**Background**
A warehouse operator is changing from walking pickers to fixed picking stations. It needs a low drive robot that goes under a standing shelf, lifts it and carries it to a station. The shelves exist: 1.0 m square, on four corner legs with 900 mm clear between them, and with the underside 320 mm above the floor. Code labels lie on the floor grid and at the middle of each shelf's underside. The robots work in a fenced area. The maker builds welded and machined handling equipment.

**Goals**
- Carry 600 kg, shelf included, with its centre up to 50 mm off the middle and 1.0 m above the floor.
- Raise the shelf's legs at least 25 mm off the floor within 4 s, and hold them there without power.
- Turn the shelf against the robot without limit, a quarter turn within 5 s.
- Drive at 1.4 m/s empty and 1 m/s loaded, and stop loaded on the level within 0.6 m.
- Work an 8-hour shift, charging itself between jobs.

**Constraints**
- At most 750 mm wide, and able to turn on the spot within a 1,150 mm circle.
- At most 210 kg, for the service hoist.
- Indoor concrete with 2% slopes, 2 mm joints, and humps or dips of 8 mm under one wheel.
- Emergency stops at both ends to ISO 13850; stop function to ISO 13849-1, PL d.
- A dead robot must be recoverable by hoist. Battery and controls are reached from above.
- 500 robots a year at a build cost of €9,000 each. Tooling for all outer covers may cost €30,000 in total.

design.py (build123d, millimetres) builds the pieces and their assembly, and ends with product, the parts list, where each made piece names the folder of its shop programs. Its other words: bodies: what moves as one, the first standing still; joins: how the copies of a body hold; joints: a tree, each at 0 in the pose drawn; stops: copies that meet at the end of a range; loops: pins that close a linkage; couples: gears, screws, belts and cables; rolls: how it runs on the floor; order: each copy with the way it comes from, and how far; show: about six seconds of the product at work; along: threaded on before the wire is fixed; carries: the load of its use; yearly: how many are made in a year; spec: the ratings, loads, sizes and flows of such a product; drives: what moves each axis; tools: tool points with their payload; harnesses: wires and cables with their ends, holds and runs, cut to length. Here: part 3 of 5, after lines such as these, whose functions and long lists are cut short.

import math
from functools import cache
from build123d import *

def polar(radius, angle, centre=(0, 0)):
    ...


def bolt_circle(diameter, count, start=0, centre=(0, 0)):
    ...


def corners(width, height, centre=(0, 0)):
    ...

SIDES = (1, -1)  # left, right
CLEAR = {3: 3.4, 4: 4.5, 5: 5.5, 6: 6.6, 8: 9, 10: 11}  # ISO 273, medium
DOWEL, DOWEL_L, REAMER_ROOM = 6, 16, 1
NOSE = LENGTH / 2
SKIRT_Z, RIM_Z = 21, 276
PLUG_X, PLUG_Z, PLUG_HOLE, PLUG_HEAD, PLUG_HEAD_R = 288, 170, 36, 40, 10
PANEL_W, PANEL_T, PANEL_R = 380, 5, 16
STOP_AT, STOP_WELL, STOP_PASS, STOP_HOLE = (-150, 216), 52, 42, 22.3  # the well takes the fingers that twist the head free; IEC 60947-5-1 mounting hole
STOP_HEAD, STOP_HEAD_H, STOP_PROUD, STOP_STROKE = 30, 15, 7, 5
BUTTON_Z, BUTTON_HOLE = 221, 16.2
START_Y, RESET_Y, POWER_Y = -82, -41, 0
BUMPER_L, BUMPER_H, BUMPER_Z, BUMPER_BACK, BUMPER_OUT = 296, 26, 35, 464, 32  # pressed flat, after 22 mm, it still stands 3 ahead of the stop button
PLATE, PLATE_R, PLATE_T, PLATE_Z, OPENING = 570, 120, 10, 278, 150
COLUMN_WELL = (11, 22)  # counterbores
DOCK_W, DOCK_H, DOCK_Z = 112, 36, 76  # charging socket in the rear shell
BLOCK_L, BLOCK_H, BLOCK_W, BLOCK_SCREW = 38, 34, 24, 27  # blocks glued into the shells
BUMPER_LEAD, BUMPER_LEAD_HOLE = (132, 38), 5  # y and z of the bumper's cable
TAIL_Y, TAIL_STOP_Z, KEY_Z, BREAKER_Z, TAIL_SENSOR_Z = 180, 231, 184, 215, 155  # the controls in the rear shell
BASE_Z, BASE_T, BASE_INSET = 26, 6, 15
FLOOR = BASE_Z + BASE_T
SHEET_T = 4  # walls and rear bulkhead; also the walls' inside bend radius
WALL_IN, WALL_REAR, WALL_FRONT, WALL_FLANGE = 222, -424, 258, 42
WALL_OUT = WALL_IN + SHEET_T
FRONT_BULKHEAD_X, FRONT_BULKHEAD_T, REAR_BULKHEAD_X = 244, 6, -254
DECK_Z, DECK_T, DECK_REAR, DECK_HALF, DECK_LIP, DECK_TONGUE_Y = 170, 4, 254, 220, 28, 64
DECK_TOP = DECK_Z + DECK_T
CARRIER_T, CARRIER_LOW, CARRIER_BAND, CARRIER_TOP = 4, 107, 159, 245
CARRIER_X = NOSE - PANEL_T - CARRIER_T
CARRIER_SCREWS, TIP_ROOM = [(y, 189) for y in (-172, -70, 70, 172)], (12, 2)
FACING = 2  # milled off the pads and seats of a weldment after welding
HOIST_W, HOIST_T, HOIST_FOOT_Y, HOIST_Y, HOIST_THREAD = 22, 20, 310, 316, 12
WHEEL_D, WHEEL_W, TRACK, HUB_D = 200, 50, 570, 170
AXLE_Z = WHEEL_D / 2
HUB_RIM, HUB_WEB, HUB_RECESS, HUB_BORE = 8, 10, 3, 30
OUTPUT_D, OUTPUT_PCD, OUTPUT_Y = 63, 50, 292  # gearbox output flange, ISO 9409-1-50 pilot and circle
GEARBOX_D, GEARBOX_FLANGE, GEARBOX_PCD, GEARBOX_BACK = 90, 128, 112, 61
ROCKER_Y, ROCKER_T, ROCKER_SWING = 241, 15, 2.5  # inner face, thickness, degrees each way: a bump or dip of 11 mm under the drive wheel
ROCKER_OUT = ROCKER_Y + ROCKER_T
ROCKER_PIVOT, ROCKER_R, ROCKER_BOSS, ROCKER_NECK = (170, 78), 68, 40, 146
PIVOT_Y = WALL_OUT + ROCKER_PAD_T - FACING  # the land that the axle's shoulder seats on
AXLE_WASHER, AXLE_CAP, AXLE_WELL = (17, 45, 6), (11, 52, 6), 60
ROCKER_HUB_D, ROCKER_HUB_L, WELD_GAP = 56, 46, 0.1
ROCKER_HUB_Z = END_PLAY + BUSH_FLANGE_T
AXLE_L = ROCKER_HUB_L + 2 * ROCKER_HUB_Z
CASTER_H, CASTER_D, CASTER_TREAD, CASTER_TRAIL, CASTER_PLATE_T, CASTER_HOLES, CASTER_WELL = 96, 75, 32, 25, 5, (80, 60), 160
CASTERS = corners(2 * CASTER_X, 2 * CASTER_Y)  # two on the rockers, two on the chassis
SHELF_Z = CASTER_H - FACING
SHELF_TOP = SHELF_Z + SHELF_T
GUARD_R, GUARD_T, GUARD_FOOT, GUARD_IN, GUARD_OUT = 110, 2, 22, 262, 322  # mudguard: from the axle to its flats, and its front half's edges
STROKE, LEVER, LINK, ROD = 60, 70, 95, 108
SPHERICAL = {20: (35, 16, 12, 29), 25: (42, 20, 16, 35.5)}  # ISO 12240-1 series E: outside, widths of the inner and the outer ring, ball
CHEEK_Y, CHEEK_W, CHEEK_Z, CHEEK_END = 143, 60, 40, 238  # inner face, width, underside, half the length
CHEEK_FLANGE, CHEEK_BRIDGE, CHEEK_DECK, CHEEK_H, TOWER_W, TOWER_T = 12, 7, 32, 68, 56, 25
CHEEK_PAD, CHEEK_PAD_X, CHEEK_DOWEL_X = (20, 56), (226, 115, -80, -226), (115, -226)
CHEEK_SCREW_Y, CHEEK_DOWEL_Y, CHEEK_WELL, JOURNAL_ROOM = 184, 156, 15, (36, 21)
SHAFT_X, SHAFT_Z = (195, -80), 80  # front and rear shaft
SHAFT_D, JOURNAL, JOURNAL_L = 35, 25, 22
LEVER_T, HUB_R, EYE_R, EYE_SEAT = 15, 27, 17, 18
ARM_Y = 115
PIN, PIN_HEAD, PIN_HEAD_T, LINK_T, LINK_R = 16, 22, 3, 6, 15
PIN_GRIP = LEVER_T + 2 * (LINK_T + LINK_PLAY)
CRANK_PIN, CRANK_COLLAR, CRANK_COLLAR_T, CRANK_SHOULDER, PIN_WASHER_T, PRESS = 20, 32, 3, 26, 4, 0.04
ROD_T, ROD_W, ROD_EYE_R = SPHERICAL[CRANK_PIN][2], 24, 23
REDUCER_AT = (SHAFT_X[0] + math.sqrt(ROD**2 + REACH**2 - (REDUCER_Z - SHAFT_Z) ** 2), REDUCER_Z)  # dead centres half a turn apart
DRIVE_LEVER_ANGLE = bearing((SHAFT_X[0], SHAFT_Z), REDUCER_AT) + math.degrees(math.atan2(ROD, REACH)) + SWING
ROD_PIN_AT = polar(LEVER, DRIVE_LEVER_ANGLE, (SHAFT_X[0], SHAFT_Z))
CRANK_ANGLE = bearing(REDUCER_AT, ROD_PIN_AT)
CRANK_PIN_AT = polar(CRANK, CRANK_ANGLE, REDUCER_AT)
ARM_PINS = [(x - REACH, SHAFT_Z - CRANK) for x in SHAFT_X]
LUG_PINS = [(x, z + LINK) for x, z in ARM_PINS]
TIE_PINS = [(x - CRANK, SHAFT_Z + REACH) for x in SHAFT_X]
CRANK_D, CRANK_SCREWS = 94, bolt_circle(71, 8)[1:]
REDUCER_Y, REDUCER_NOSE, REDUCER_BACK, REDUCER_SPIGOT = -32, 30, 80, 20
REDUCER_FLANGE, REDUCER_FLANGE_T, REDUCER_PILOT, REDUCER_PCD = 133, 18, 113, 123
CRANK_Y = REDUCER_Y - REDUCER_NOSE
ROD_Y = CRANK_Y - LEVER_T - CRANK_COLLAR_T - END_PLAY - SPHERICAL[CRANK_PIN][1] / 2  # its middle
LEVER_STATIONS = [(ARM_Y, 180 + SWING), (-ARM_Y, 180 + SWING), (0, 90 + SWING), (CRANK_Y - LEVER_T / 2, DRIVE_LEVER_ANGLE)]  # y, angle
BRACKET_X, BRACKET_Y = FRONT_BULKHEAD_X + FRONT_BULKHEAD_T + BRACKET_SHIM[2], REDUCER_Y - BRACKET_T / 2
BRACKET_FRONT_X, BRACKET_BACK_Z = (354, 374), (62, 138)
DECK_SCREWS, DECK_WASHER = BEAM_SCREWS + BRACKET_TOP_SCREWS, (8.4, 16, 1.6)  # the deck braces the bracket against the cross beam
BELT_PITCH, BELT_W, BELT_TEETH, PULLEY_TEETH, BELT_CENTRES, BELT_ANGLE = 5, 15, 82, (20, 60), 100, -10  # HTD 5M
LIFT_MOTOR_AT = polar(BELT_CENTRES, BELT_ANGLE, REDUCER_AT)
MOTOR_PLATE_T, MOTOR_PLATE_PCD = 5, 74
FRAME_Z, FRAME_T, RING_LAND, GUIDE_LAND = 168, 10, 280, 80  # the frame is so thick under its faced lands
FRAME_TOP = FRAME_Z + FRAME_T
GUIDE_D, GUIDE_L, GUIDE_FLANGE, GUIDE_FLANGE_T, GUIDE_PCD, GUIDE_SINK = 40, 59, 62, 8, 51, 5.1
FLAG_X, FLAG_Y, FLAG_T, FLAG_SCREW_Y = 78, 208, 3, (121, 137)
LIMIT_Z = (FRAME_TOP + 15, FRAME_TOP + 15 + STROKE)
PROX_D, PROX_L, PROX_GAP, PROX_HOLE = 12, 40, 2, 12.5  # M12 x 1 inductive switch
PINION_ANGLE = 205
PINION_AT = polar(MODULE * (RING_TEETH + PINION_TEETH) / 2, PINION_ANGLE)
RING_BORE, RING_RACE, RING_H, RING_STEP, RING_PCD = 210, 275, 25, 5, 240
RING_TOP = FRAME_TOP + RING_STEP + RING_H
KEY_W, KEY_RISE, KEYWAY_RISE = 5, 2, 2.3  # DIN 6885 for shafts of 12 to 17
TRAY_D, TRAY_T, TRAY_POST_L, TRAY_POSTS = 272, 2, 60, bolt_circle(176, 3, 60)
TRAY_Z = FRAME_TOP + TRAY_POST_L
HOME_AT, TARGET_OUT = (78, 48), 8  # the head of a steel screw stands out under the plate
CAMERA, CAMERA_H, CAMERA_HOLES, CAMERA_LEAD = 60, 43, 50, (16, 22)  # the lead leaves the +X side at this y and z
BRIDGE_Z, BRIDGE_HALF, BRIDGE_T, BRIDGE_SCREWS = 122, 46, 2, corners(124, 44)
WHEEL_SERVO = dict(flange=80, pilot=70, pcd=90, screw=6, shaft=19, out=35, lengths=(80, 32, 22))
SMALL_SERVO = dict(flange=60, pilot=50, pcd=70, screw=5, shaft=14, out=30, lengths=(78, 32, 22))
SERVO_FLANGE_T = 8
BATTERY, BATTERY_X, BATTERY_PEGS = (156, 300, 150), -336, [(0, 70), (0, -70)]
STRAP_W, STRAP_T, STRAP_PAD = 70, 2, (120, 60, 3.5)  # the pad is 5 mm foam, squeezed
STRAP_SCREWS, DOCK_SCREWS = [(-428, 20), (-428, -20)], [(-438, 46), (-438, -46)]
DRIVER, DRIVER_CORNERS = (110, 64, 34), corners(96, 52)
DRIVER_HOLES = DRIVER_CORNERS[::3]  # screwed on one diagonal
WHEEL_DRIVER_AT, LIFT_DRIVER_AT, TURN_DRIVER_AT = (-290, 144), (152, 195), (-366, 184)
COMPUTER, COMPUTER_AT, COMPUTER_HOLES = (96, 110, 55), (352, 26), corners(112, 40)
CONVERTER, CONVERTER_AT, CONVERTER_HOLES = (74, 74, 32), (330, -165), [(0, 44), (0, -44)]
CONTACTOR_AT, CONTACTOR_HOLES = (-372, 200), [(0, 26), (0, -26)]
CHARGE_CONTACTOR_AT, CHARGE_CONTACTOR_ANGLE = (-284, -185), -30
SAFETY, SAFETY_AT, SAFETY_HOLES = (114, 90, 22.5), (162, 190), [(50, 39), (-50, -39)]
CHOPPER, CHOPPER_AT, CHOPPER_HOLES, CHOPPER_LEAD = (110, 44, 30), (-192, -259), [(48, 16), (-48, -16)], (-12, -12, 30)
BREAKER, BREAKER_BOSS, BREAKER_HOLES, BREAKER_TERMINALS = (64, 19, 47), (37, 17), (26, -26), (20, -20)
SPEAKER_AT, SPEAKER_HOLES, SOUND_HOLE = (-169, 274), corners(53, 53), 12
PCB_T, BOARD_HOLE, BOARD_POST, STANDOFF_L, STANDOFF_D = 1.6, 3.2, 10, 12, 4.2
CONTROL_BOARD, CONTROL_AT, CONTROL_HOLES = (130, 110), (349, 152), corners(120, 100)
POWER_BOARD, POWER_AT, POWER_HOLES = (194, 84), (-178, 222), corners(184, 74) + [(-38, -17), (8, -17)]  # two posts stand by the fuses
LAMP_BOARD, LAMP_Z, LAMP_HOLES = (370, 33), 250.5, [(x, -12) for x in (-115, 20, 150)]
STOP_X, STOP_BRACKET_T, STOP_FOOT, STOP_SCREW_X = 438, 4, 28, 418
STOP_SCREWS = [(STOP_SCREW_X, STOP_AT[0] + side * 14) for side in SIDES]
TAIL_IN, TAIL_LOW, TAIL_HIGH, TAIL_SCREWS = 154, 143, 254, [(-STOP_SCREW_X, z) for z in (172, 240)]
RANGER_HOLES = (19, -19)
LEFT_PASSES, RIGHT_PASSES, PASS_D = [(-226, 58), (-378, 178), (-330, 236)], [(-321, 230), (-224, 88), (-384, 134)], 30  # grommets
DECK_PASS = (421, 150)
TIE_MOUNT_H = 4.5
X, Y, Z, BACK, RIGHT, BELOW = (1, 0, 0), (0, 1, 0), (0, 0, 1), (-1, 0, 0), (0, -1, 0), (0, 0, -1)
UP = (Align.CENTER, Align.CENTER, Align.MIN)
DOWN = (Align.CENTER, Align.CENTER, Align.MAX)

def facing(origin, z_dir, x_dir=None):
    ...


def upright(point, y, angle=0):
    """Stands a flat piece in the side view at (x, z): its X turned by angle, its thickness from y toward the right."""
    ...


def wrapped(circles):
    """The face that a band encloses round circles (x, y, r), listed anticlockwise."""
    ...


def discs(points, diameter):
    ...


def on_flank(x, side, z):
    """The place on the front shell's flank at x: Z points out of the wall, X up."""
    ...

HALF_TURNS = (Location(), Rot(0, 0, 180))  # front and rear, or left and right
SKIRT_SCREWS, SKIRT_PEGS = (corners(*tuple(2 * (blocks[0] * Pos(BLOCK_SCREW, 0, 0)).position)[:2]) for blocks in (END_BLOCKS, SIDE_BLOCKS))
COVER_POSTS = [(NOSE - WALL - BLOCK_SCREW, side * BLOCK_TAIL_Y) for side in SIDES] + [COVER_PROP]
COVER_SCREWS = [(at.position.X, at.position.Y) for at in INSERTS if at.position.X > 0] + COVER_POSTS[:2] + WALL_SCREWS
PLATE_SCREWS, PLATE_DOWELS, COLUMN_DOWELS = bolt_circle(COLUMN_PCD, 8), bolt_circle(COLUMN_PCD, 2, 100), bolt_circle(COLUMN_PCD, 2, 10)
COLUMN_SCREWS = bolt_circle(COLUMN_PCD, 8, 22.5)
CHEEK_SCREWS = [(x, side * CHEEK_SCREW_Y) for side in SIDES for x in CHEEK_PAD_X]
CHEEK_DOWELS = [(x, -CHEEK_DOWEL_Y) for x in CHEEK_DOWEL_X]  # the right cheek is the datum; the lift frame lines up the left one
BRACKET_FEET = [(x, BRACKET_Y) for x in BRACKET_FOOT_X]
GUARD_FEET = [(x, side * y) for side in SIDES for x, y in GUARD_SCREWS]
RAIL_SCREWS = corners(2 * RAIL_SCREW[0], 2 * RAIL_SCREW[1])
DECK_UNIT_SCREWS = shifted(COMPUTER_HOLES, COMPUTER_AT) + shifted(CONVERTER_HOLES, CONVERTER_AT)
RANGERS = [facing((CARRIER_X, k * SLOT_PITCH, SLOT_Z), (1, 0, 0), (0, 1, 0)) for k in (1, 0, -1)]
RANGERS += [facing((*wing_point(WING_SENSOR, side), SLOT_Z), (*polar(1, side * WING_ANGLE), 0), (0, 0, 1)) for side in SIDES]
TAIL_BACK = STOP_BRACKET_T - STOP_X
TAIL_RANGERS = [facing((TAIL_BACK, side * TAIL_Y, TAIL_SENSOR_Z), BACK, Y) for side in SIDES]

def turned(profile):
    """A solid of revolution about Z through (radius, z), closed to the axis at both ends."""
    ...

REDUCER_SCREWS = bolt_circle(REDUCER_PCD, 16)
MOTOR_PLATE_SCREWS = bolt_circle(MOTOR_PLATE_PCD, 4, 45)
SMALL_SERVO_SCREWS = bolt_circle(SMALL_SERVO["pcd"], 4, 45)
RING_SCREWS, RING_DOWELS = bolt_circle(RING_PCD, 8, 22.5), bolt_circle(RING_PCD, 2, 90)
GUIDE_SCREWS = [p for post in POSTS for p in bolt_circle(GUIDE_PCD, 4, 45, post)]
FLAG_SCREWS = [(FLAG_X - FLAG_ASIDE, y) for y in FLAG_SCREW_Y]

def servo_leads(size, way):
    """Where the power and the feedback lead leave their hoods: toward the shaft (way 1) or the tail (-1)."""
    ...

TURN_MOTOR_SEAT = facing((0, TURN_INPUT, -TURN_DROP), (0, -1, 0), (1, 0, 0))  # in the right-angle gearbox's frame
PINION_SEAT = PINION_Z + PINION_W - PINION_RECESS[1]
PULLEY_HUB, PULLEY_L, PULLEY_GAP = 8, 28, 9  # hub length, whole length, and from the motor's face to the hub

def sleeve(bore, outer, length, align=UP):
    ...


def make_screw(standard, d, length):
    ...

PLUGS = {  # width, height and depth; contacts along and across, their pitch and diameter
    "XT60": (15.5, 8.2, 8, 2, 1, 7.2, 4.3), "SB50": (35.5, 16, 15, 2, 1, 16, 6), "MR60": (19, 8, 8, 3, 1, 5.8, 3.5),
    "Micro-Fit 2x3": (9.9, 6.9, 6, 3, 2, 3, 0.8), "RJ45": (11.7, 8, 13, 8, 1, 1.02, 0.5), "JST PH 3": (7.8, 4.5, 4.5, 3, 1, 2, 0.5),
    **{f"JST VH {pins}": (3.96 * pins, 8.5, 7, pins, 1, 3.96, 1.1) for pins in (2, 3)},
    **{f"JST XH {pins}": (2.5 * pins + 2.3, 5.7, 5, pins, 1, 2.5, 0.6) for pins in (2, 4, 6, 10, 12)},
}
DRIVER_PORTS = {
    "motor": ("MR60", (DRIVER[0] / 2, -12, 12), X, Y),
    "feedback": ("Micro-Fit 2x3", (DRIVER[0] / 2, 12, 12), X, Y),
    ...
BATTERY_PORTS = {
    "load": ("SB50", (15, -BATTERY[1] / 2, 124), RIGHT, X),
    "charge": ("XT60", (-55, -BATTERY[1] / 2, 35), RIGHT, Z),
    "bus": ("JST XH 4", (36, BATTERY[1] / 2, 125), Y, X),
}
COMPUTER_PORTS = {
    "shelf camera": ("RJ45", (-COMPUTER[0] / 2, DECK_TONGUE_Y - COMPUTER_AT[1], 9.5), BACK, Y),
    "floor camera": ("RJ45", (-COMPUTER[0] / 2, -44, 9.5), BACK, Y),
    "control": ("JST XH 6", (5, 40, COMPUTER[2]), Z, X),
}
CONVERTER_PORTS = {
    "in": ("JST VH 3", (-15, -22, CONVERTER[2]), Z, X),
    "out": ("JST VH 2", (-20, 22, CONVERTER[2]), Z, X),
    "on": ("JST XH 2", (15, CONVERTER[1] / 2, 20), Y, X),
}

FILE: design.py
SAFETY_PORTS = {
    "inputs": ("JST XH 12", (SAFETY[0] / 2, -25, 12), X, Y),
    "outputs": ("JST XH 10", (38, 0, SAFETY[2]), Z, Y),
}
RANGER_PORTS = {"out": ("JST PH 3", (0, 0, -12), (0, 0, -1), X)}


def sockets(ports):
    with BuildPart() as mouths:
        for plug, at, out, row in ports.values():
            wide, high, deep, along, across, pitch, contact = PLUGS[plug]
            with Locations(facing(at, out, row)):
                Box(wide + 0.6, high + 0.6, deep + 0.3, align=DOWN)
                with Locations((0, 0, -0.5)), GridLocations(pitch, pitch, along, across):
                    Cylinder(contact / 2, deep, align=DOWN, mode=Mode.SUBTRACT)
    return mouths.part


def cased_unit(size, holes, ribs):
    """A case that stands on z = 0, with a pocket for each screw, and cooling ribs along its sides."""
    with BuildPart() as case:
        with BuildSketch():
            RectangleRounded(size[0], size[1], 2)
        extrude(amount=size[2])
        with Locations(*[(x, y, 4) for x, y in holes]):
            Box(14, 12, size[2], align=UP, mode=Mode.SUBTRACT)
            Hole(CLEAR[4] / 2)
        with Locations((0, 0, 8)), GridLocations(7, size[1], ribs, 2):
            Box(3.5, 6, size[2], align=UP, mode=Mode.SUBTRACT)
    return case.part


@cache
def make_servo_driver():
    with BuildPart() as driver:
        add(cased_unit(DRIVER, DRIVER_CORNERS, 10))
        add(sockets(DRIVER_PORTS), mode=Mode.SUBTRACT)
    return driver.part


def make_safety_controller():
    with BuildPart() as controller:
        add(cased_unit(SAFETY, SAFETY_HOLES, 8))
        add(sockets(SAFETY_PORTS), mode=Mode.SUBTRACT)
    return controller.part


def make_brake_chopper():
    """The base plate is its heat sink."""
    return cased_unit(CHOPPER, CHOPPER_HOLES, 10)


def make_main_breaker():
    """Its face lies on z = 0 behind the bracket, and X points up. The toggle is drawn on, as one solid with the case."""
    with BuildPart() as breaker:
        Box(*BREAKER, align=DOWN)
        Box(*BREAKER_BOSS, 5, align=UP)
        with BuildSketch(Plane.XZ):
            add(wrapped([(0, 2, 7), (9, 19, 3)]))
        extrude(amount=6, both=True)
        with Locations(*[(x, 0) for x in BREAKER_HOLES]):
            Hole(3 / 2, 6)
        with Locations(*[(x, 0, -BREAKER[2]) for x in BREAKER_TERMINALS]):
            Box(5.6, 5.6, 28, mode=Mode.SUBTRACT)
    return breaker.part


def make_battery():
    with BuildPart() as battery:
        Box(*BATTERY, align=UP)
        fillet(battery.edges(), 4)
        with Locations(*BATTERY_PEGS):
            Cylinder(6, 6, align=DOWN)
        with Locations(*[(0, side * 115, BATTERY[2]) for side in SIDES]):  # grips
            Box(90, 22, 16, align=DOWN, mode=Mode.SUBTRACT)
        add(sockets(BATTERY_PORTS), mode=Mode.SUBTRACT)
    return battery.part


def make_computer():
    with BuildPart() as computer:
        with BuildSketch():
            RectangleRounded(COMPUTER[0] + 28, COMPUTER[1], 4)
            add(discs(COMPUTER_HOLES, CLEAR[4]), mode=Mode.SUBTRACT)
        extrude(amount=2)
        Box(*COMPUTER, align=UP)
        with Locations((0, -12, COMPUTER[2])), GridLocations(0, 7, 1, 11):  # cooling ribs
            Box(COMPUTER[0], 4, 3, align=DOWN, mode=Mode.SUBTRACT)
        add(sockets(COMPUTER_PORTS), mode=Mode.SUBTRACT)
    return computer.part


def make_aerial():
    """It stands at the computer's right side, under the plastic top cover."""
    with BuildPart() as aerial:
        with Locations(facing((0, 0, 0), RIGHT)):
            Cylinder(4, 14, align=UP)
        with Locations((0, -14, -6)):
            add(turned([(3.5, 72, 3), (5, 14), (5, 0)]))
    return aerial.part


def make_converter():
    with BuildPart() as converter:
        with BuildSketch():
            RectangleRounded(30, CONVERTER[1] + 28, 4)
            add(discs(CONVERTER_HOLES, CLEAR[4]), mode=Mode.SUBTRACT)
        extrude(amount=2)
        Box(*CONVERTER, align=UP)
        with GridLocations(CONVERTER[0], 7, 2, 9):
            Box(10, 4, CONVERTER[2], align=UP, mode=Mode.SUBTRACT)
        add(sockets(CONVERTER_PORTS), mode=Mode.SUBTRACT)
    return converter.part


CONTACTOR_H, CONTACTOR_POLES, CONTACTOR_LEAD = 48, [(0, 10), (0, -10)], (-20, 0, 14)


def make_contactor():
    with BuildPart() as contactor:
        with BuildSketch():
            SlotCenterToCenter(2 * CONTACTOR_HOLES[0][1], 14, rotation=90)
            add(discs(CONTACTOR_HOLES, CLEAR[4]), mode=Mode.SUBTRACT)
        extrude(amount=4)
        Cylinder(20, CONTACTOR_H, align=UP)
        with Locations(*[(x, y, CONTACTOR_H) for x, y in CONTACTOR_POLES]):  # M5 terminal screws, standing on their ring lugs
            add(turned([(4.5, 5), (4.5, 1.2), (2.5, 1.2), (2.5, 0)]))
    return contactor.part


DOCK_DEPTH, DOCK_LEAD, PILOT_LEAD = 52, (-30, DOCK_W / 2, 6), (-20, DOCK_W / 2, -6)


def make_dock_socket():
    """The origin is the middle of its mouth, which looks along +X: a tapered guide to two recessed contacts.
    Between them the charger's pilot pin closes a switch over the last 3 of the contacts' 15 mm of wipe."""
    top = SHELF_Z - DOCK_Z
    with BuildPart() as socket:
        with BuildSketch(Plane.YZ):
            RectangleRounded(DOCK_W, DOCK_H, 5)
        extrude(amount=-DOCK_DEPTH)
        for depth, wide, high in ((0, DOCK_W - 6, DOCK_H - 6), (-16, 56, 18)):
            with BuildSketch(Plane.YZ.offset(depth)):
                RectangleRounded(wide, high, 3)
        loft(mode=Mode.SUBTRACT)
        with BuildSketch(Plane.YZ):
            add(discs([(14, 0), (-14, 0)], 8))
            Circle(2.5)
        extrude(amount=-40, mode=Mode.SUBTRACT)
        with Locations(*[(-x - NOSE, y, top) for x, y in DOCK_SCREWS]):
            Hole(2.5, 11)
    return socket.part


@cache
def make_code_camera():
    """Its back lies on z = 0, and it looks along +Z through a ring of lamps."""
    with BuildPart() as camera:
        with BuildSketch():
            RectangleRounded(CAMERA, CAMERA, 5)
            add(discs(corners(CAMERA_HOLES, CAMERA_HOLES), 3), mode=Mode.SUBTRACT)
        extrude(amount=CAMERA_H)
        with Locations((0, 0, CAMERA_H)):
            add(turned([(5, 4), (7, 6), (9, 6), (9, 0)]))
    return camera.part


@cache
def make_camera_light():
    with BuildPart() as light:
        with Locations((0, 0, CAMERA_H)):
            add(sleeve(18, 48, 4))
    return light.part


@cache
def make_range_sensor():
    with BuildPart() as sensor:
        with BuildSketch():
            SlotCenterToCenter(2 * RANGER_HOLES[0], 8)
            add(discs([(x, 0) for x in RANGER_HOLES], CLEAR[3]), mode=Mode.SUBTRACT)
        extrude(amount=-2)
        Box(30, 14, 12, align=DOWN)
        with GridLocations(13, 0, 2, 1):
            Cylinder(4.5, 3, align=UP)
        add(sockets(RANGER_PORTS), mode=Mode.SUBTRACT)
    return sensor.part


@cache
def make_proximity_switch():
    """Its sensing face lies on z = 0, and the cable leaves at -Z."""
    return turned([(5, 0), (5, -2), (PROX_D / 2, -2), (PROX_D / 2, 4 - PROX_L), (3.5, 4 - PROX_L), (3, -PROX_L)])


SPEAKER_H = 33


def make_speaker():
    """It faces down, with its flange on z = 0."""
    with BuildPart() as speaker:
        with BuildSketch():
            RectangleRounded(66, 66, 7)
            add(discs(SPEAKER_HOLES, CLEAR[4]), mode=Mode.SUBTRACT)
        extrude(amount=2)
        add(turned([(22.5, SPEAKER_H), (22.5, 19), (20, 19), (30, 2)]))
        Cone(28, 10, 13, align=UP, mode=Mode.SUBTRACT)
    return speaker.part


@cache
def make_stop_button_body():
    """The collar seats on z = 0; two normally closed contact blocks lie behind."""
    return turned([(9.2, 2), (9.2, 8), (14.75, 8, 1.2), (14.75, 0), (11, 0), (11, -13)])


@cache
def make_stop_button_head():
    top = NOSE + STOP_PROUD - STOP_X
    return turned([(STOP_HEAD / 2, top, 3), (STOP_HEAD / 2, top - STOP_HEAD_H, 1.5), (9, top - STOP_HEAD_H), (9, 2 + STOP_STROKE)])


STOP_DEEP, STOP_TERMINALS = 47, corners(10, 20)


@cache
def make_stop_button_contacts():
    with BuildPart() as contacts:
        with Locations((0, 0, -13)):
            Box(29.5, 29.5, 6, align=DOWN)
            with GridLocations(10, 0, 2, 1):
                Box(9.7, 38, STOP_DEEP - 13, align=DOWN)
        with Locations(*[(x, y, -STOP_DEEP) for x, y in STOP_TERMINALS]):
            Box(4.5, 4.5, 16, mode=Mode.SUBTRACT)
    return contacts.part


BUTTON_DEEP = 33
KEY_TABS = [(x, y) for x in (-4, 0, 4) for y in (-3, 3)]  # of both poles: common, closed to drive, closed to release


def panel_switch(tabs):
    with BuildPart() as switch:
        add(turned([(6, 2.3), (6, 2), (8.2, 2), (9, 1.2), (9, 0), (8, 0), (8, -15), (7, -15), (7, 7 - BUTTON_DEEP)]))
        with Locations(*[(x, y, -BUTTON_DEEP) for x, y in tabs]):  # solder tabs
            Box(0.5, 2.8, 7, align=UP)
    return switch.part


@cache
def make_push_button():
    return panel_switch([(-4, 0), (4, 0)])


def make_key_switch():
    with BuildPart() as switch:
        add(panel_switch(KEY_TABS))
        Box(7, 1.6, 20, mode=Mode.SUBTRACT)
    return switch.part


# ======== Where the copies lie

FLIP = Rot(180, 0, 0)
WORLD = Location()


def heads(frame, points, z, way=1):
    """Places at points of a frame's plane z, looking along the frame's Z (way 1) or against it."""
    return [frame * Pos(x, y, z) * (WORLD if way > 0 else FLIP) for x, y in points]


def outward(point, y, side):
    """At (x, z) of the side view, with Z pointing out to that side and Y up."""
    return facing((point[0], side * y, point[1]), (0, side, 0), (-side, 0, 0))


GEARBOXES = [outward((0, AXLE_Z), ROCKER_Y, side) for side in SIDES]
WHEEL_MOTORS = [at * Pos(0, 0, -GEARBOX_BACK) for at in GEARBOXES]
WHEELS = [outward((0, AXLE_Z), OUTPUT_Y, side) for side in SIDES]
ROCKERS = [upright((0, AXLE_Z), y) for y in (ROCKER_OUT, -ROCKER_Y)]
ROCKER_PADS, ROCKER_AXLES, ROCKER_HUBS = ([facing((ROCKER_PIVOT[0], side * y, ROCKER_PIVOT[1]), (0, side, 0), X) for side in SIDES] for y in (WALL_OUT, PIVOT_Y, PIVOT_Y + ROCKER_HUB_Z))
PIVOT_BUSHES = [at * end for at in ROCKER_HUBS for end in (Pos(0, 0, ROCKER_HUB_L), FLIP)]
CHEEK_PADS = [Pos(x, y, FLOOR) * HALF_TURNS[y < 0] for x, y in CHEEK_SCREWS if y > 0 or x not in CHEEK_DOWEL_X]
DATUM_PADS = [Pos(x, -CHEEK_SCREW_Y, FLOOR) * HALF_TURNS[1] for x in CHEEK_DOWEL_X]

PAD_DOWELS = [Pos(x, y, CHEEK_Z - DOWEL_L / 2) for x, y in CHEEK_DOWELS]
HOIST_POSTS = [turn * Plane.YZ.offset(-side * PLUG_X - HOIST_T / 2).location for turn, side in zip(HALF_TURNS, SIDES)]

SHAFT_BEARINGS = [outward((x, SHAFT_Z), CHEEK_Y + SPHERICAL[JOURNAL][2] / 2, side) for side in SIDES for x in SHAFT_X]
LEVERS = [upright((x, SHAFT_Z), y + LEVER_T / 2, angle) for x in SHAFT_X for y, angle in LEVER_STATIONS[:3]]
DRIVE_LEVER = upright((SHAFT_X[0], SHAFT_Z), CRANK_Y, DRIVE_LEVER_ANGLE)
LEVER_DOWELS = [at * facing((DOWEL_L - HUB_R, 0, LEVER_T / 2), BACK) for at in LEVERS + [DRIVE_LEVER]]
LUGS = [upright(at, side * ARM_Y + LEVER_T / 2) for at in LUG_PINS for side in SIDES]
PAIR = (PIN_GRIP / 2 - LINK_T, -PIN_GRIP / 2)  # the link that holds the pins and the loose one, on the two sides of an eye
LINKS = [outward(at, y - ARM_Y, -side) * Rot(0, 0, 90) for at in ARM_PINS for side in SIDES for y in PAIR]
LINK_PINS = [outward(at, ARM_Y - PIN_GRIP / 2, side) for ends in zip(ARM_PINS, LUG_PINS) for side in SIDES for at in ends]
LINK_PINS += [outward(at, PIN_GRIP / 2, 1) * FLIP for at in TIE_PINS]
CRANK_PINS = [upright(at, CRANK_Y - LEVER_T) for at in (CRANK_PIN_AT, ROD_PIN_AT)]
CRANK_PLACE = upright(REDUCER_AT, CRANK_Y, CRANK_ANGLE)
ROD_PLACE = upright(CRANK_PIN_AT, ROD_Y + ROD_T / 2, CRANK_ANGLE)
ROD_BEARINGS = [upright(at, ROD_Y) for at in (CRANK_PIN_AT, ROD_PIN_AT)]
REDUCER = upright(REDUCER_AT, REDUCER_Y)
MOTOR_PLATE = upright(REDUCER_AT, REDUCER_Y + REDUCER_BACK + MOTOR_PLATE_T, BELT_ANGLE)
TURN_GEARBOX = Pos(*PINION_AT, FRAME_Z)
PINION_SHAFT = TURN_GEARBOX * Rot(0, 0, PINION_ANGLE)
SMALL_MOTORS = [outward(LIFT_MOTOR_AT, REDUCER_Y + REDUCER_BACK, 1), TURN_GEARBOX * TURN_MOTOR_SEAT]
PULLEYS = [SMALL_MOTORS[0] * Pos(0, 0, PULLEY_GAP), REDUCER * Pos(0, 0, -REDUCER_BACK - PULLEY_GAP) * FLIP]
PULLEY_SCREWS = [at * facing((shaft / 2 + KEY_RISE + 6, 0, PULLEY_HUB / 2), X) for at, shaft in zip(PULLEYS, (SMALL_SERVO["shaft"], 15))]
BLANKING_PLUGS = [turn * on_flank(PLUG_X, side, PLUG_Z) for turn in HALF_TURNS for side in SIDES]
DOWELS = [Pos(x, y, z - DOWEL_L / 2) for points, z in ((RING_DOWELS, FRAME_TOP), (COLUMN_DOWELS, RING_TOP), (PLATE_DOWELS, PLATE_Z)) for x, y in points]

CAMERAS = [Pos(0, 0, BRIDGE_Z) * FLIP, Pos(0, 0, TRAY_Z - CAMERA_H)]  # floor, shelf
LIMIT_Y = FLAG_Y + PROX_GAP
SWITCHES = [facing((FLAG_X, LIMIT_Y, z), RIGHT, X) for z in LIMIT_Z] + [Pos(*HOME_AT, PLATE_Z - TARGET_OUT - PROX_GAP)]  # down, up, home
SWITCH_NUTS = [facing((FLAG_X, y, z), (0, way, 0), X) for y, way in ((WALL_OUT, 1), (WALL_IN, -1)) for z in LIMIT_Z]
SWITCH_NUTS += [Pos(*HOME_AT, TRAY_Z) * FLIP, Pos(*HOME_AT, TRAY_Z + TRAY_T)]
DRIVERS = [upright(WHEEL_DRIVER_AT, WALL_OUT) * FLIP, upright(WHEEL_DRIVER_AT, -WALL_OUT), upright(LIFT_DRIVER_AT, -WALL_OUT), Pos(*TURN_DRIVER_AT, SHELF_TOP)]
BATTERY_PLACE, COMPUTER_PLACE, CONVERTER_PLACE = Pos(BATTERY_X, 0, SHELF_TOP), Pos(*COMPUTER_AT, DECK_TOP), Pos(*CONVERTER_AT, DECK_TOP)
CONTACTORS = [upright(CONTACTOR_AT, -WALL_OUT), Pos(*CHARGE_CONTACTOR_AT, SHELF_TOP) * Rot(0, 0, CHARGE_CONTACTOR_ANGLE)]  # drives, charging
DOCK, SPEAKER = Pos(-NOSE, 0, DOCK_Z) * HALF_TURNS[1], Pos(*SPEAKER_AT, FLOOR)
CARRIER = Plane.YZ.offset(CARRIER_X).location
BUTTONS = [CARRIER * Pos(y, BUTTON_Z, CARRIER_T + PANEL_T) for y in (START_Y, RESET_Y, POWER_Y)]
STOPS = [facing((STOP_X, *STOP_AT), X, Z), facing((-STOP_X, TAIL_Y, TAIL_STOP_Z), BACK, Z)]
KEY_SWITCH, BREAKER_PLACE = facing((-STOP_X, TAIL_Y, KEY_Z), BACK, Z), facing((TAIL_BACK, -TAIL_Y, BREAKER_Z), BACK, Z)
BUTTON_NUTS = [at * Pos(0, 0, -CARRIER_T - PANEL_T - 3) for at in BUTTONS] + [KEY_SWITCH * Pos(0, 0, -STOP_BRACKET_T - 3)]
SAFETY_PLACE, CHOPPER_PLACE = upright(SAFETY_AT, WALL_OUT) * FLIP, Pos(*CHOPPER_AT, FLOOR)
GROMMETS = [upright(at, y) for passes, y in ((LEFT_PASSES, WALL_OUT), (RIGHT_PASSES, -WALL_IN)) for at in passes] + [Pos(*DECK_PASS, DECK_Z)]
CONTROL_PLACE, POWER_PLACE = Pos(*CONTROL_AT, DECK_TOP + BOARD_POST), upright(POWER_AT, -WALL_OUT - BOARD_POST)
LAMP_PLACE = CARRIER * Pos(0, LAMP_Z, CARRIER_T - STANDOFF_L - PCB_T)
BOARDS = [(CONTROL_PLACE, CONTROL_HOLES), (POWER_PLACE, POWER_HOLES), (LAMP_PLACE, LAMP_HOLES)]

CAP, DOME, SUNK = "ISO4762", "ISO7380", "ISO10642"
# Every screw, set screw and nut in metal is set with medium threadlocker, but for those of the plastic covers; no join lists it
SCREWS = {  # standard, thread, length, places
    "Axle cap screw": (DOME, 10, 16, [at * Pos(0, 0, AXLE_L + AXLE_CAP[2]) for at in ROCKER_AXLES]),
    "Cheek screw": (CAP, 8, 20, heads(WORLD, CHEEK_SCREWS, CHEEK_Z + CHEEK_FLANGE)),
    "Bracket screw": (DOME, 8, 16, heads(WORLD, BRACKET_FEET, BASE_Z, -1)),  # class 10.9, 28 Nm
    "Bulkhead screw": (CAP, 8, 20, [facing((FRONT_BULKHEAD_X, BRACKET_Y, z), BACK) for z in BRACKET_BACK_Z]),  # class 12.9, 40 Nm
    "Gearbox screw": (CAP, 8, 25, [p for at in GEARBOXES for p in heads(at, bolt_circle(GEARBOX_PCD, 8, 22.5), ROCKER_T)]),
    "Wheel motor screw": (CAP, 6, 20, [p for at in WHEEL_MOTORS for p in heads(at, bolt_circle(WHEEL_SERVO["pcd"], 4, 45), -SERVO_FLANGE_T, -1)]),
    "Wheel screw": (CAP, 6, 20, [p for at in WHEELS for p in heads(at, bolt_circle(OUTPUT_PCD, 8), HUB_WEB)]),
    "Caster screw": (CAP, 8, 14, heads(WORLD, [p for at in CASTERS for p in corners(*CASTER_HOLES, at)], CASTER_H - CASTER_PLATE_T, -1)),
    "Reducer screw": (CAP, 5, 30, heads(REDUCER, REDUCER_SCREWS, -REDUCER_FLANGE_T, -1)),
    "Crank screw": (SUNK, 8, 30, heads(CRANK_PLACE, CRANK_SCREWS, LEVER_T)),
    "Crank pin screw": (DOME, 10, 16, heads(DRIVE_LEVER, [(LEVER, 0)], -PIN_WASHER_T, -1)),
    "Motor plate screw": (CAP, 5, 12, heads(MOTOR_PLATE, MOTOR_PLATE_SCREWS, 0, -1)),
    "Hand drive screw": (CAP, 5, 12, [SMALL_MOTORS[0] * Pos(0, 0, SMALL_SERVO["out"])]),  # turned clockwise, it lowers the lift
    "Small motor screw": (CAP, 5, 20, [p for at in SMALL_MOTORS for p in heads(at, SMALL_SERVO_SCREWS, -SERVO_FLANGE_T, -1)]),
    "Ball bush screw": (CAP, 5, 12, heads(WORLD, GUIDE_SCREWS, FRAME_TOP + GUIDE_FLANGE_T - GUIDE_SINK)),
    "Flag screw": (CAP, 5, 12, heads(WORLD, FLAG_SCREWS, FRAME_Z - FLAG_T, -1)),
    "Turn gearbox screw": (SUNK, 6, 25, heads(TURN_GEARBOX, SMALL_SERVO_SCREWS, FRAME_T + FACING)),
    "Pinion screw": (DOME, 6, 16, [PINION_SHAFT * Pos(0, 0, PINION_SEAT + 2)]),
    "Ring screw": (CAP, 8, 25, heads(WORLD, RING_SCREWS, FRAME_TOP + RING_H - 9)),
    "Column screw": (CAP, 6, 60, heads(WORLD, COLUMN_SCREWS, PLATE_Z - COLUMN_WELL[1])),
    "Plate screw": (SUNK, 8, 30, heads(WORLD, PLATE_SCREWS, PLATE_Z + PLATE_T)),
    "Tray screw": (DOME, 6, 12, heads(WORLD, TRAY_POSTS, TRAY_Z + TRAY_T)),
    "Camera screw": (CAP, 3, 8, [p for z in (BRIDGE_Z + BRIDGE_T, TRAY_Z + TRAY_T) for p in heads(WORLD, corners(CAMERA_HOLES, CAMERA_HOLES), z)]),
    "Bridge screw": (CAP, 4, 8, heads(WORLD, BRIDGE_SCREWS, FLOOR + BRIDGE_T)),
    "Speaker screw": (CAP, 4, 8, heads(SPEAKER, SPEAKER_HOLES, 2)),
    "Mudguard screw": (DOME, 4, 8, heads(WORLD, GUARD_FEET, FLOOR + GUARD_T)),
    "Rail screw": (DOME, 5, 8, heads(WORLD, RAIL_SCREWS, FLOOR + 3)),
    "Deck screw": (CAP, 8, 16, heads(WORLD, DECK_SCREWS, DECK_TOP + DECK_WASHER[2])),  # class 12.9, 40 Nm, on washers of 300 HV
    "Deck unit screw": (CAP, 4, 6, heads(WORLD, DECK_UNIT_SCREWS, DECK_TOP + 2)),
    "Stop bracket screw": (CAP, 4, 8, heads(WORLD, STOP_SCREWS, DECK_TOP + STOP_BRACKET_T)),
    "Cover post screw": (CAP, 4, 12, heads(WORLD, COVER_POSTS, DECK_Z, -1)),
    "Carrier screw": (CAP, 4, 8, heads(CARRIER, CARRIER_SCREWS, -DECK_T, -1)),
    "Sensor screw": (CAP, 3, 5, [p for at in RANGERS + TAIL_RANGERS for p in heads(at, [(x, 0) for x in RANGER_HOLES], -2, -1)]),
    "Board screw": (DOME, 3, 6, [p for at, holes in BOARDS[:2] for p in heads(at, holes, PCB_T)] + heads(LAMP_PLACE, LAMP_HOLES, 0, -1)),
    "Driver screw": (CAP, 4, 8, [p for at in DRIVERS for p in heads(at, DRIVER_HOLES, 4)] + [p for at in CONTACTORS for p in heads(at, CONTACTOR_HOLES, 4)]),
    "Unit screw": (CAP, 4, 8, heads(SAFETY_PLACE, SAFETY_HOLES, 4) + heads(CHOPPER_PLACE, CHOPPER_HOLES, 4)),
    "Tail screw": (CAP, 4, 8, [outward(at, WALL_OUT, side) for side in SIDES for at in TAIL_SCREWS]),
    "Breaker screw": (CAP, 3, 8, heads(BREAKER_PLACE, [(x, 0) for x in BREAKER_HOLES], STOP_BRACKET_T)),
    "Dock screw": (CAP, 5, 20, heads(WORLD, DOCK_SCREWS, SHELF_TOP)),
    "Strap screw": (CAP, 5, 8, heads(WORLD, STRAP_SCREWS, SHELF_TOP + STRAP_T)),
    "Skirt screw": (DOME, 4, 40, heads(WORLD, SKIRT_SCREWS, FLOOR + BLOCK_H)),
    "Cover screw": (SUNK, 4, 10, [p for turn in HALF_TURNS for p in heads(turn, COVER_SCREWS, RIM_Z)]),
}


def screws(name):
    standard, d, length, places = SCREWS[name]
    return [at * make_screw(standard, d, length) for at in places]


# ======== Wiring
# The boards' sockets: kind, place on the board, angle, and the nets from pin 1 on.

BUS = ["+24V", "GND", "CANH", "CANL", "STO1", "STO2"]
AUDIO, AUX = ["SPK_A", "SPK_B"], "+24V_AUX"
EDGES, RELEASE = ["EDGE1A", "EDGE1B", "EDGE2A", "EDGE2B"], ["RELEASE", "RELEASE_RTN"]
CONTROL_PLUGS = {
    "J1": ("VH", (-57, -30), 90, ["+24V_IN", "GND"]),
    "J2": ("XH", (-5, -48), 0, BUS[:4] + AUDIO),  # computer
    "J3": ("XH", (-58, 2), 90, BUS + ["COIL", "GND", AUX, "MIRROR", "PRECHARGE", "GND"] + EDGES[2:] + RELEASE),  # right side
    "J4": ("XH", (-26, 32), 0, BUS + [AUX, "GND", "DOWN", AUX, "GND", "UP"] + AUDIO + RELEASE),  # left side
    "J5": ("XH", (33, -48), 0, ["PULSE1", "LINK1", "PULSE2", "LINK2", AUX, "RESET", "START", "GND"]),  # buttons
    "J6": ("XH", (38, 47), 0, [AUX, "GREEN", "LEFT", "RIGHT"]),  # lamps
    "J7": ("PH", (57, 4), 270, [net for k in range(1, 6) for net in ("+5V", "GND", f"RANGE{k}")]),
    "J8": ("XH", (57, -22), 270, EDGES[:2]),  # front bumper
    "J9": ("XH", (-40, -48), 0, [AUX, "GND", "HOME"]),
    "J10": ("XH", (-30, 17), 0, ["LINK1", "LINK2", "STOP1", "STOP2", "KEY1", "KEY2", "+5V", "GND", "RANGE6"]),  # left tail
    "J11": ("PH", (-58, 34.5), 90, ["+5V", "GND", "RANGE7", AUX, "PILOT", "PILOT", "CHARGE_COIL", "CHARGE_OFF", AUX]),  # right tail, dock, charge contactor
    "J12": ("XH", (3, 47), 0, ["PULSE1", "PULSE2", "STOP1", "STOP2", "KEY1", "KEY2"] + EDGES + ["RESET", "MIRROR"]),  # safety controller's inputs
    "J13": ("XH", (-31, 47), 0, [AUX] + BUS[1:] + ["COIL", "PRECHARGE"] + RELEASE[::-1]),  # its supply and outputs
}
POWER_PLUGS = {
    "J1": ("M5", (-80, 27), 0, ["GND"]),
    "J2": ("M5", (-80, 9), 0, ["FUSED"]),  # from the breaker
    "J8": ("M5", (-80, -9), 0, ["FUSED"]),  # to the contactor
    "J9": ("M5", (-80, -27), 0, ["DRIVE"]),
    "J3": ("XT60-F", (-49.5, 16), 270, ["GND", "RIGHT48"]),
    "J10": ("XT60-F", (-26.5, 16), 270, ["GND", "CHOPPER48"]),
    "J4": ("XT60-F", (-3.5, 16), 270, ["GND", "LEFT48"]),
    "J5": ("XT30-F", (19.5, 16), 270, ["GND", "TURN48"]),
    "J6": ("XT30-F", (42.5, 16), 270, ["GND", "LIFT48"]),
    "J7": ("VH", (63, 16), 0, ["LOGIC", "GND"]),
    "J11": ("XH", (90, 6), 0, ["PRECHARGE", "GND"]),
}
NUMBERED, THREADED = {"keyed": "numbered sleeve"}, {"fitted_in_place": True}
LAMP_PLUG = ("XH", (170, -7), 0, CONTROL_PLUGS["J6"][3])


def on_wall(side, x, z, along=X):
    return f"{'Left' if side > 0 else 'Right'} wall-1", facing((x, side * WALL_OUT, z), (0, side, 0), along)


def on(host, at, out, along):
    return f"{host}-1", facing(at, out, along)


def driver_port(k, name):
    return (DRIVERS[k - 1] * Pos(DRIVER_PORTS[name][1])).position


LEADS = ("motor", "feedback")
BULKHEAD_FACE = REAR_BULKHEAD_X + SHEET_T
TIES = {  # self-adhesive mounts: what each is stuck to, and its place
    **{f"{lead} {k}": on_wall(side, x, driver_port(k, lead).Z) for k, side, x in ((1, 1, -182), (2, -1, -182), (3, -1, 248)) for lead in LEADS},
    **{f"{lead} 4": on("Battery shelf", (-270, driver_port(4, lead).Y, SHELF_TOP), Z, X) for lead in LEADS},
    "motor under": on("Deck", (396, -152, DECK_Z), BELOW, (1, 1, 0)),
    "feedback under": on("Deck", (368, -140, DECK_Z), BELOW, (1, 1, 0)),
    **{f"feed {k}": on_wall(-1, x, 254) for k, x in enumerate((-60, 45, 130, 215), 1)},
    **{f"right {k}": on_wall(-1, *at) for k, at in enumerate(((238, 238), (155, 238), (70, 232), (-10, 230)), 1)},
    "right 5": on("Right mudguard", upright(polar(GUARD_R + GUARD_T, 135, (0, AXLE_Z)), -TRACK / 2).position, (-1, 0, 1), (1, 0, 1)),
    "right 6": on("Battery shelf", (-312, -273, SHELF_TOP), Z, X),
    **{f"left {k}": on_wall(1, *at) for k, at in enumerate(((228, 248), (135, 248), (-5, 230), (-120, 226), (-200, 200), (-270, 230)), 1)},
    **{f"cross {k}": on("Rear bulkhead", (BULKHEAD_FACE, y, z), X, Y) for k, (y, z) in enumerate(((-165, 80), (-60, 64), (50, 64), (160, 64)), 1)},
    "cross 5": on("Battery shelf", (-284, 273, SHELF_TOP), Z, X),
    **{f"deck {k}": on("Deck", (266, y, DECK_TOP), Z, Y) for k, y in enumerate((104, 21, -110), 1)},
    **{f"panel {k}": on("Computer", (COMPUTER_AT[0] + COMPUTER[0] / 2, y, 212), X, Y) for k, y in ((1, 60), (2, -18))},
    **{f"sensors {k}": on("Panel carrier", (CARRIER_X, y, 149), BACK, Y) for k, y in enumerate((-175, -62, 50), 1)},
    **{f"sensors {k}": on("Panel carrier", (CARRIER_X, *at), BACK, Z) for k, at in enumerate(((160, 146), (186, 120)), 4)},
    **{f"rear {k}": on("Battery shelf", (-413, y, SHELF_Z), BELOW, Y) for k, y in enumerate((-165, -118), 1)},
    "floor 1": on("Base plate", (142, -26, FLOOR), Z, X),
    "floor 2": on("Front bulkhead", (FRONT_BULKHEAD_X, -26, 100), BACK, Z),
    "shelf 1": on("Lift frame", (124, 56, FRAME_Z), BELOW, (1, 1, 0)),
    "shelf 2": on("Deck", (DECK_REAR - 11, DECK_TONGUE_Y, DECK_TOP), Z, X),
}


def tie_mount(name):
    return f"Tie mount-{list(TIES).index(name) + 1}"


def ties(bundle, *names):
    """Cable ties that hold a bundle of this diameter on their mounts."""
    places = {name: TIES[name][1] * Pos(0, 0, TIE_MOUNT_H + bundle / 2) for name in names}
    return {name: {"tie": tie_mount(name), "at": list(at.position), "along": list(at.x_axis.direction)} for name, at in places.items()}


def plug_end(unit, place, by, at, out, row=X, **more):
    mouth = place * facing(at, out, row)
    return {"on": unit, "by": by, "at": list(mouth.position), "out": list(mouth.z_axis.direction), "row": list(mouth.x_axis.direction), **more}


def driver(k, port):
    return plug_end(f"Servo driver-{k}", DRIVERS[k - 1], *DRIVER_PORTS[port])


def control(ref):
    return {"board": "Control board-1", "ref": ref} | NUMBERED


def power(ref):
    return {"board": "Power board-1", "ref": ref} | NUMBERED


def wires(nets, start, stop, size, amps=0.05, first=(1, 1)):
    """One wire a net, from pin first[0] of one end and pin first[1] of the other onward."""
    colours = {"GND": "black", "CANH": "yellow", "CANL": "green", "STO1": "orange", "STO2": "violet"}
    others = ["white", "blue", "grey", "brown"]
    return [[net, f"{start}.{first[0] + k}", f"{stop}.{first[1] + k}", f"{size} {colours.get(net, 'red' if net[0] == '+' or amps > 1.5 else others[k % 4])}",
             amps if net not in BUS[2:] else 0.05] for k, net in enumerate(nets)]


def plug_wires(ref, pins, stop, size, amps=0.05, first=1):
    """The wires from a run of pins of one of the control board's plugs."""
    return wires(CONTROL_PLUGS[ref][3][pins[0] - 1:pins[1]], ref, stop, size, amps, (pins[0], first))


def supply(ref, stop, size, amps):
    return wires(POWER_PLUGS[ref][3], ref, stop, size, amps)


def sleeved(*runs):
    return [{"via": via, "cover": "braid"} for via in runs]


def twisted(*runs):
    return [{"via": via, "cover": "twisted"} for via in runs]


def motor_harness(name, after, k, motor, place, size, way, ways, extra=()):
    """A servo's own two leads, up to driver k: three phases in a sleeve, and a screened cable for encoder and brake."""
    ends = {f"{lead} lead": plug_end(motor, place, "lead", at, (0, 0, way), pitch=3) for lead, at in zip(LEADS, servo_leads(size, way))}
    gauge, amps, bundle = ("AWG14", 19, 8) if size is WHEEL_SERVO else ("AWG16", 11, 6.6)
    cores = zip(("ENC5V", "ENC0V", "DATA+", "DATA-", "BRAKE+", "BRAKE-"), ("red", "black", "blue", "white", "brown", "grey"), (0.1, 0.1, 0.02, 0.02, 0.4, 0.4))
    return {
        "name": name, "after": after,
        "ends": ends | {lead: driver(k, lead) for lead in LEADS},
        "holds": ties(bundle, *[f"motor {tie}" for tie in (k, *extra)]) | ties(4.6, *[f"feedback {tie}" for tie in (k, *extra)]),
        "runs": sleeved(["motor lead", *ways[0], "motor"]) + [["feedback lead", *ways[1], "feedback"]],
        "wires": [[f"{phase}{k}", f"motor lead.{pin}", f"motor.{pin}", f"{gauge} silicone {colour}", amps] for pin, phase, colour in zip((1, 2, 3), "UVW", ("red", "white", "black"))],
        "cables": [{"kind": "6x0.14 screened robot cable", "d": 4.6, "from": "feedback lead", "to": "feedback",
                    "cores": [[f"{net}{k}", str(pin), str(pin), colour, core_amps] for pin, (net, colour, core_amps) in enumerate(cores, 1)]}],
    }


def wheel_ways(k, side):
    """The rear lead goes to the driver's lower socket, the front lead over it to the upper one."""
    low = [235, [-24, side * 150, 149], [-75, side * 182, 132], [-135, side * 224, 130]]
    high = [255, [2, side * 158, 151], [-55, side * 200, 156], [-130, side * 224, 156]]
    return [[*way, f"{lead} {k}", tail] for lead, way, tail in zip(LEADS, (low, high)[::-side], (41, 46))]


def button(name, place):
    return plug_end(name, place, "solder", (0, 0, -BUTTON_DEEP), BELOW, pitch=8)


def stop_contacts(k):
    pins = {str(j): list((STOPS[k - 1] * Pos(x, y, -STOP_DEEP)).position) for j, (x, y) in enumerate(STOP_TERMINALS, 1)}
    return plug_end(f"Stop button contacts-{k}", STOPS[k - 1], "ferrule", (0, 0, -STOP_DEEP), BELOW, pins=pins)


def ranger(k):
    return plug_end(f"Range sensor-{k}", (RANGERS + TAIL_RANGERS)[k - 1], *RANGER_PORTS["out"]) | NUMBERED


def terminal(ref):
    return power(ref) | {"by": "ring M5", "out": BACK, "row": RIGHT}


def breaker(k):
    return plug_end("Main breaker-1", BREAKER_PLACE, "ferrule", (BREAKER_TERMINALS[k - 1], 0, -BREAKER[2]), BELOW)


def pole(j, k=1, out=X):
    """Terminal j of contactor k."""
    return plug_end(f"Contactor-{k}", CONTACTORS[k - 1], "ring M5", (*CONTACTOR_POLES[j - 1], CONTACTOR_H), out, Z)


def coil(k):
    return plug_end(f"Contactor-{k}", CONTACTORS[k - 1], "lead", CONTACTOR_LEAD, BACK, Y)


def key_contacts():
    pins = {str(j): list((KEY_SWITCH * Pos(x, y, -BUTTON_DEEP)).position) for j, (x, y) in enumerate(KEY_TABS, 1)}
    return plug_end("Key switch-1", KEY_SWITCH, "solder", (0, 0, -BUTTON_DEEP), BELOW, pins=pins)


def main_lead(name, after, ref, end, way):
    """One heavy wire from a terminal of the power board."""
    return {"name": name, "after": after, "ends": {ref: terminal(ref), "unit": end}, "runs": [[ref, *way, "unit"]],
            "wires": [[POWER_PLUGS[ref][3][0], f"{ref}.1", "unit.1", f"{MAIN_WIRE} red", MAIN_AMPS]]}


def switch(k):
    return plug_end(f"Proximity switch-{k}", SWITCHES[k - 1], "lead", (0, 0, -PROX_L), BELOW)


def bumper(k):
    return plug_end(f"Bumper-{k}", HALF_TURNS[k - 1], "lead", (BUMPER_BACK - 4, *BUMPER_LEAD), BACK, Y)


INLINES = {  # plug pairs on the battery shelf, where a unit's own lead meets "Right signals": the lead's harness, pins, x, y, and the lead's way
    "bumper": ("Rear bumper", 2, -382, -258, -1), "pilot": ("Dock pilot", 3, -382, -274, -1), "charge": ("Charge coil", 4, -352, -163, 1),
}


def inline(name, mate=None):
    """The half of a pair that is on the unit's lead, or the half that mates with it."""
    _, pins, x, y, way = INLINES[name]
    return {"on": "Battery shelf-1", "by": f"JST SM {pins}", "at": [x, y, SHELF_TOP + 5], "out": [-way if mate else way, 0, 0], "row": Y, "mates": mate or f"Right signals.{name}"}


CAMERA_CABLE = {"kind": "Cat6 flexible robot cable", "d": 4.2, "from": "camera", "to": "computer", "amps": 0.2}
MAIN_WIRE, MAIN_AMPS = "10 mm2 silicone", 63  # all four drives at their rating, and the converter

# Rails
#   48 V, battery, 90 A: breaker and main switch 70 A, contactor, fuses of 30 A to the wheel drivers, 15 A to the lift and turn drivers,
#     20 A to the brake chopper; both wheels at their peak take 80 A for some seconds, which the breaker's delay lets pass
#   48 V, charger, 25 A: dock socket, charge contactor, the battery's fused charge port. The coil's 24 V runs through the socket's pilot switch
#     and a transistor of the control board, so that the socket is dead off the dock or with the main switch off, and parts without current
#   48 V, ahead of the contactor, 5 A fuse: the converter, which the power button switches, and the precharge relay with its 47 ohms
#   24 V, converter, 4 A, behind a fuse of 5 A: control board, computer and cameras, the drivers' logic and brakes
#   24 V behind a fuse of 1 A, for the thin tracks and wires: safety controller, contactor coils, torque-off lines, switches, lamps
#   5 V and 3.3 V, on the control board, 1 A: range sensors and chips
# CANH and CANL are a twisted pair within each bundle, and are listed as two wires
# Loads and inputs
#   left and right wheel motor with brake and encoder: drivers 1 and 2, by "Left wheel motor" and "Right wheel motor"
#   lift and turn motor with brake and encoder: drivers 3 and 4, by "Lift motor" and "Turn motor"
#   drivers 3 and 2, contactor coil and mirror contact, precharge relay, rear bumper: J3, by "Right signals" and "Rear bumper"
#   right rear sensor, dock's pilot switch, charge contactor's coil and mirror contact: J11, by "Right signals", "Dock pilot" and "Charge coil"
#   drivers 1 and 4, battery management, lift down and up switches, speaker: J4, by "Left signals", "Turn bus" and "Battery bus"
#   rear stop button, brake key, left rear sensor: J10, by "Left signals"
#   front stop, reset and start button: J5, by "Buttons"
#   safety controller: J12 and J13, by "Safety inputs" and "Safety outputs". A stop button or a bumper drops both torque-off lines and
#     the contactor. Reset acts as it is let go; with one bumper still pressed, it allows 2 s of creeping away from it.
#     Both stop channels run through the front button, the rear button and a changeover contact of the brake key. Turned, the key opens
#     them, and leads their pulses to KEY1 and KEY2. Only with these, 2 s after the contactor has dropped, does the controller's two-pole
#     output free the wheel brakes; a stop button closes them again, and no single short frees them.
#   front range sensors: J7, by "Front sensors"; front bumper: J8, by "Front bumper"; lamps: J6, by "Lamps"
#   home switch: J9, and shelf camera: computer, by "Shelf camera"; floor camera: computer, by "Floor camera"
HARNESSES = [
    *[motor_harness(f"{hand} wheel motor", f"Wheel screw-{8 * k}", k, f"Wheel motor stator-{k}", WHEEL_MOTORS[k - 1], WHEEL_SERVO, 1, wheel_ways(k, side))
      for k, hand, side in ((1, "Left", 1), (2, "Right", -1))],
    motor_harness("Lift motor", "Deck screw-1", 3, "Small motor stator-1", SMALL_MOTORS[0], SMALL_SERVO, -1, [
        [145, [422, -84, 126], "motor under", 205, [340, -222, 158], [305, -236, 180], "motor 3", 29],
        [135, [398, -85, 134], "feedback under", 205, [326, -206, 154], [312, -234, 172], [290, -238, 200], "feedback 3", 34],
    ], ["under"]),
    motor_harness("Turn motor", "Cheek screw-1", 4, "Small motor stator-2", SMALL_MOTORS[1], SMALL_SERVO, -1, [
        [200, [-212, 100, 135], [-222, 160, 112], "motor 4", 29],
        [230, [-196, 100, 135], [-215, 175, 105], "feedback 4", 34],
    ]),
    {"name": "Battery", "after": "Strap screw-1",  # the SB50's contacts for 10 mm2 bear 75 A
     "ends": {"J1": terminal("J1"), "breaker": breaker(1), "battery": plug_end("Battery-1", BATTERY_PLACE, *BATTERY_PORTS["load"], amps=75)},
     "runs": [["battery", 115, [-318, -222, 233], [-300, -250, 244], "J1"], ["battery", 150, [-345, -208, 233], "breaker"]],
     "wires": [["BAT", "battery.1", "breaker.1", f"{MAIN_WIRE} red", MAIN_AMPS], ["GND", "battery.2", "J1.1", f"{MAIN_WIRE} black", MAIN_AMPS]]},
    main_lead("Breaker", "Tail screw-3", "J2", breaker(2), [160, [-305, -248, 228], [-321, -224, 224], [-338, -196, 203]]),
    main_lead("Contactor in", "Board screw-5", "J8", pole(1), [105, [-315, -262, 211]]),

    main_lead("Contactor out", "Board screw-5", "J9", pole(2), [105, [-315, -262, 192]]),
    {"name": "Charging", "after": "Strap screw-1",
     "ends": {"dock": plug_end("Dock socket-1", DOCK, "lead", DOCK_LEAD, Y), "battery": plug_end("Battery-1", BATTERY_PLACE, *BATTERY_PORTS["charge"]),
              **{end: pole(j, 2, (*polar(-1, -CHARGE_CONTACTOR_ANGLE), 0)) for j, end in enumerate(("out", "in"), 1)}},
     "holds": {"fork": {"at": [-412, -182, 120], "along": (1, -1, 0)}},
     "runs": [["dock", 150, [-432, -100, 84], [-434, -148, 110], "fork"], ["fork", 100, [-396, -200, 130], "battery"],
              ["fork", 140, [-385, -204, 116], [-350, -204, 140], "in"], ["out", 140, [-345, -182, 156], [-380, -198, 152], "battery"]],
     "wires": [["GND", "dock.1", "battery.1", "AWG12 silicone black", 25], ["DOCK", "dock.2", "in.1", "AWG12 silicone red", 25], ["CHARGE", "out.1", "battery.2", "AWG12 silicone red", 25]]},
    {"name": "Brake chopper", "after": "Board screw-5",
     "ends": {"J10": power("J10"), "chopper": plug_end("Brake chopper-1", CHOPPER_PLACE, "lead", CHOPPER_LEAD, Z)},
     "runs": [["J10", 205, [-206, -292, 210], [-208, -278, 130], "chopper"]],
     "wires": supply("J10", "chopper", "AWG14 silicone", 20)},
    {"name": "Right wheel supply", "after": "Board screw-5",
     "ends": {"J3": power("J3"), "driver": driver(2, "supply")},
     "runs": [["J3", 195, [-245, -294, 222], [-305, -298, 210], [-324, -302, 176], "driver"]],
     "wires": supply("J3", "driver", "AWG12 silicone", 19)},
    {"name": "Left supply", "after": "Cheek screw-1",
     "ends": {"J4": power("J4"), "J5": power("J5"), "wheel": driver(1, "supply"), "turn": driver(4, "supply") | NUMBERED},
     "holds": {"fork": {"at": [-174, -288, 198], "along": Z}} | ties(10, *[f"cross {k}" for k in range(1, 6)]),
     "runs": [["J4", 56, "fork"], ["J5", 60, "fork"],
              *sleeved(["fork", 230, [-180, -275, 130], [-212, -254, 92], [-224, -224, 88], "cross 1", 110, "cross 2", 115, "cross 3", 115, "cross 4",
                        200, [-229, 224, 60], [-224, 262, 74], [-244, 274, 108], "cross 5"]),
              ["cross 5", 160, [-335, 278, 116], [-356, 296, 128], [-336, 308, 138], "wheel"],
              ["cross 5", 215, [-345, 268, 116], [-374, 252, 140], [-382, 244, 170], [-383, 224, 178], [-393, 200, 174], "turn"]],
     "wires": supply("J4", "wheel", "AWG12 silicone", 19) + supply("J5", "turn", "AWG16 silicone", 11)},
    {"name": "Front supply", "after": "Deck screw-1",
     "ends": {"J6": power("J6"), "J7": power("J7"), "lift": driver(3, "supply"), "converter": plug_end("Converter-1", CONVERTER_PLACE, *CONVERTER_PORTS["in"])},
     "holds": ties(6.4, "feed 1", "feed 2") | ties(3.6, "feed 3", "feed 4"),
     "runs": [["J6", 110, [-114, -276, 250], "feed 1"], ["J7", 85, [-98, -268, 246], "feed 1"], *sleeved(["feed 1", 110, "feed 2"]),
              ["feed 2", 135, [96, -256, 244], [119, -286, 222], "lift"], ["feed 2", 90, "feed 3", 90, "feed 4", 150, [285, -224, 254], [312, -192, 236], "converter"]],
     "wires": supply("J6", "lift", "AWG16 silicone", 11) + supply("J7", "converter", "AWG20", 2.3)},
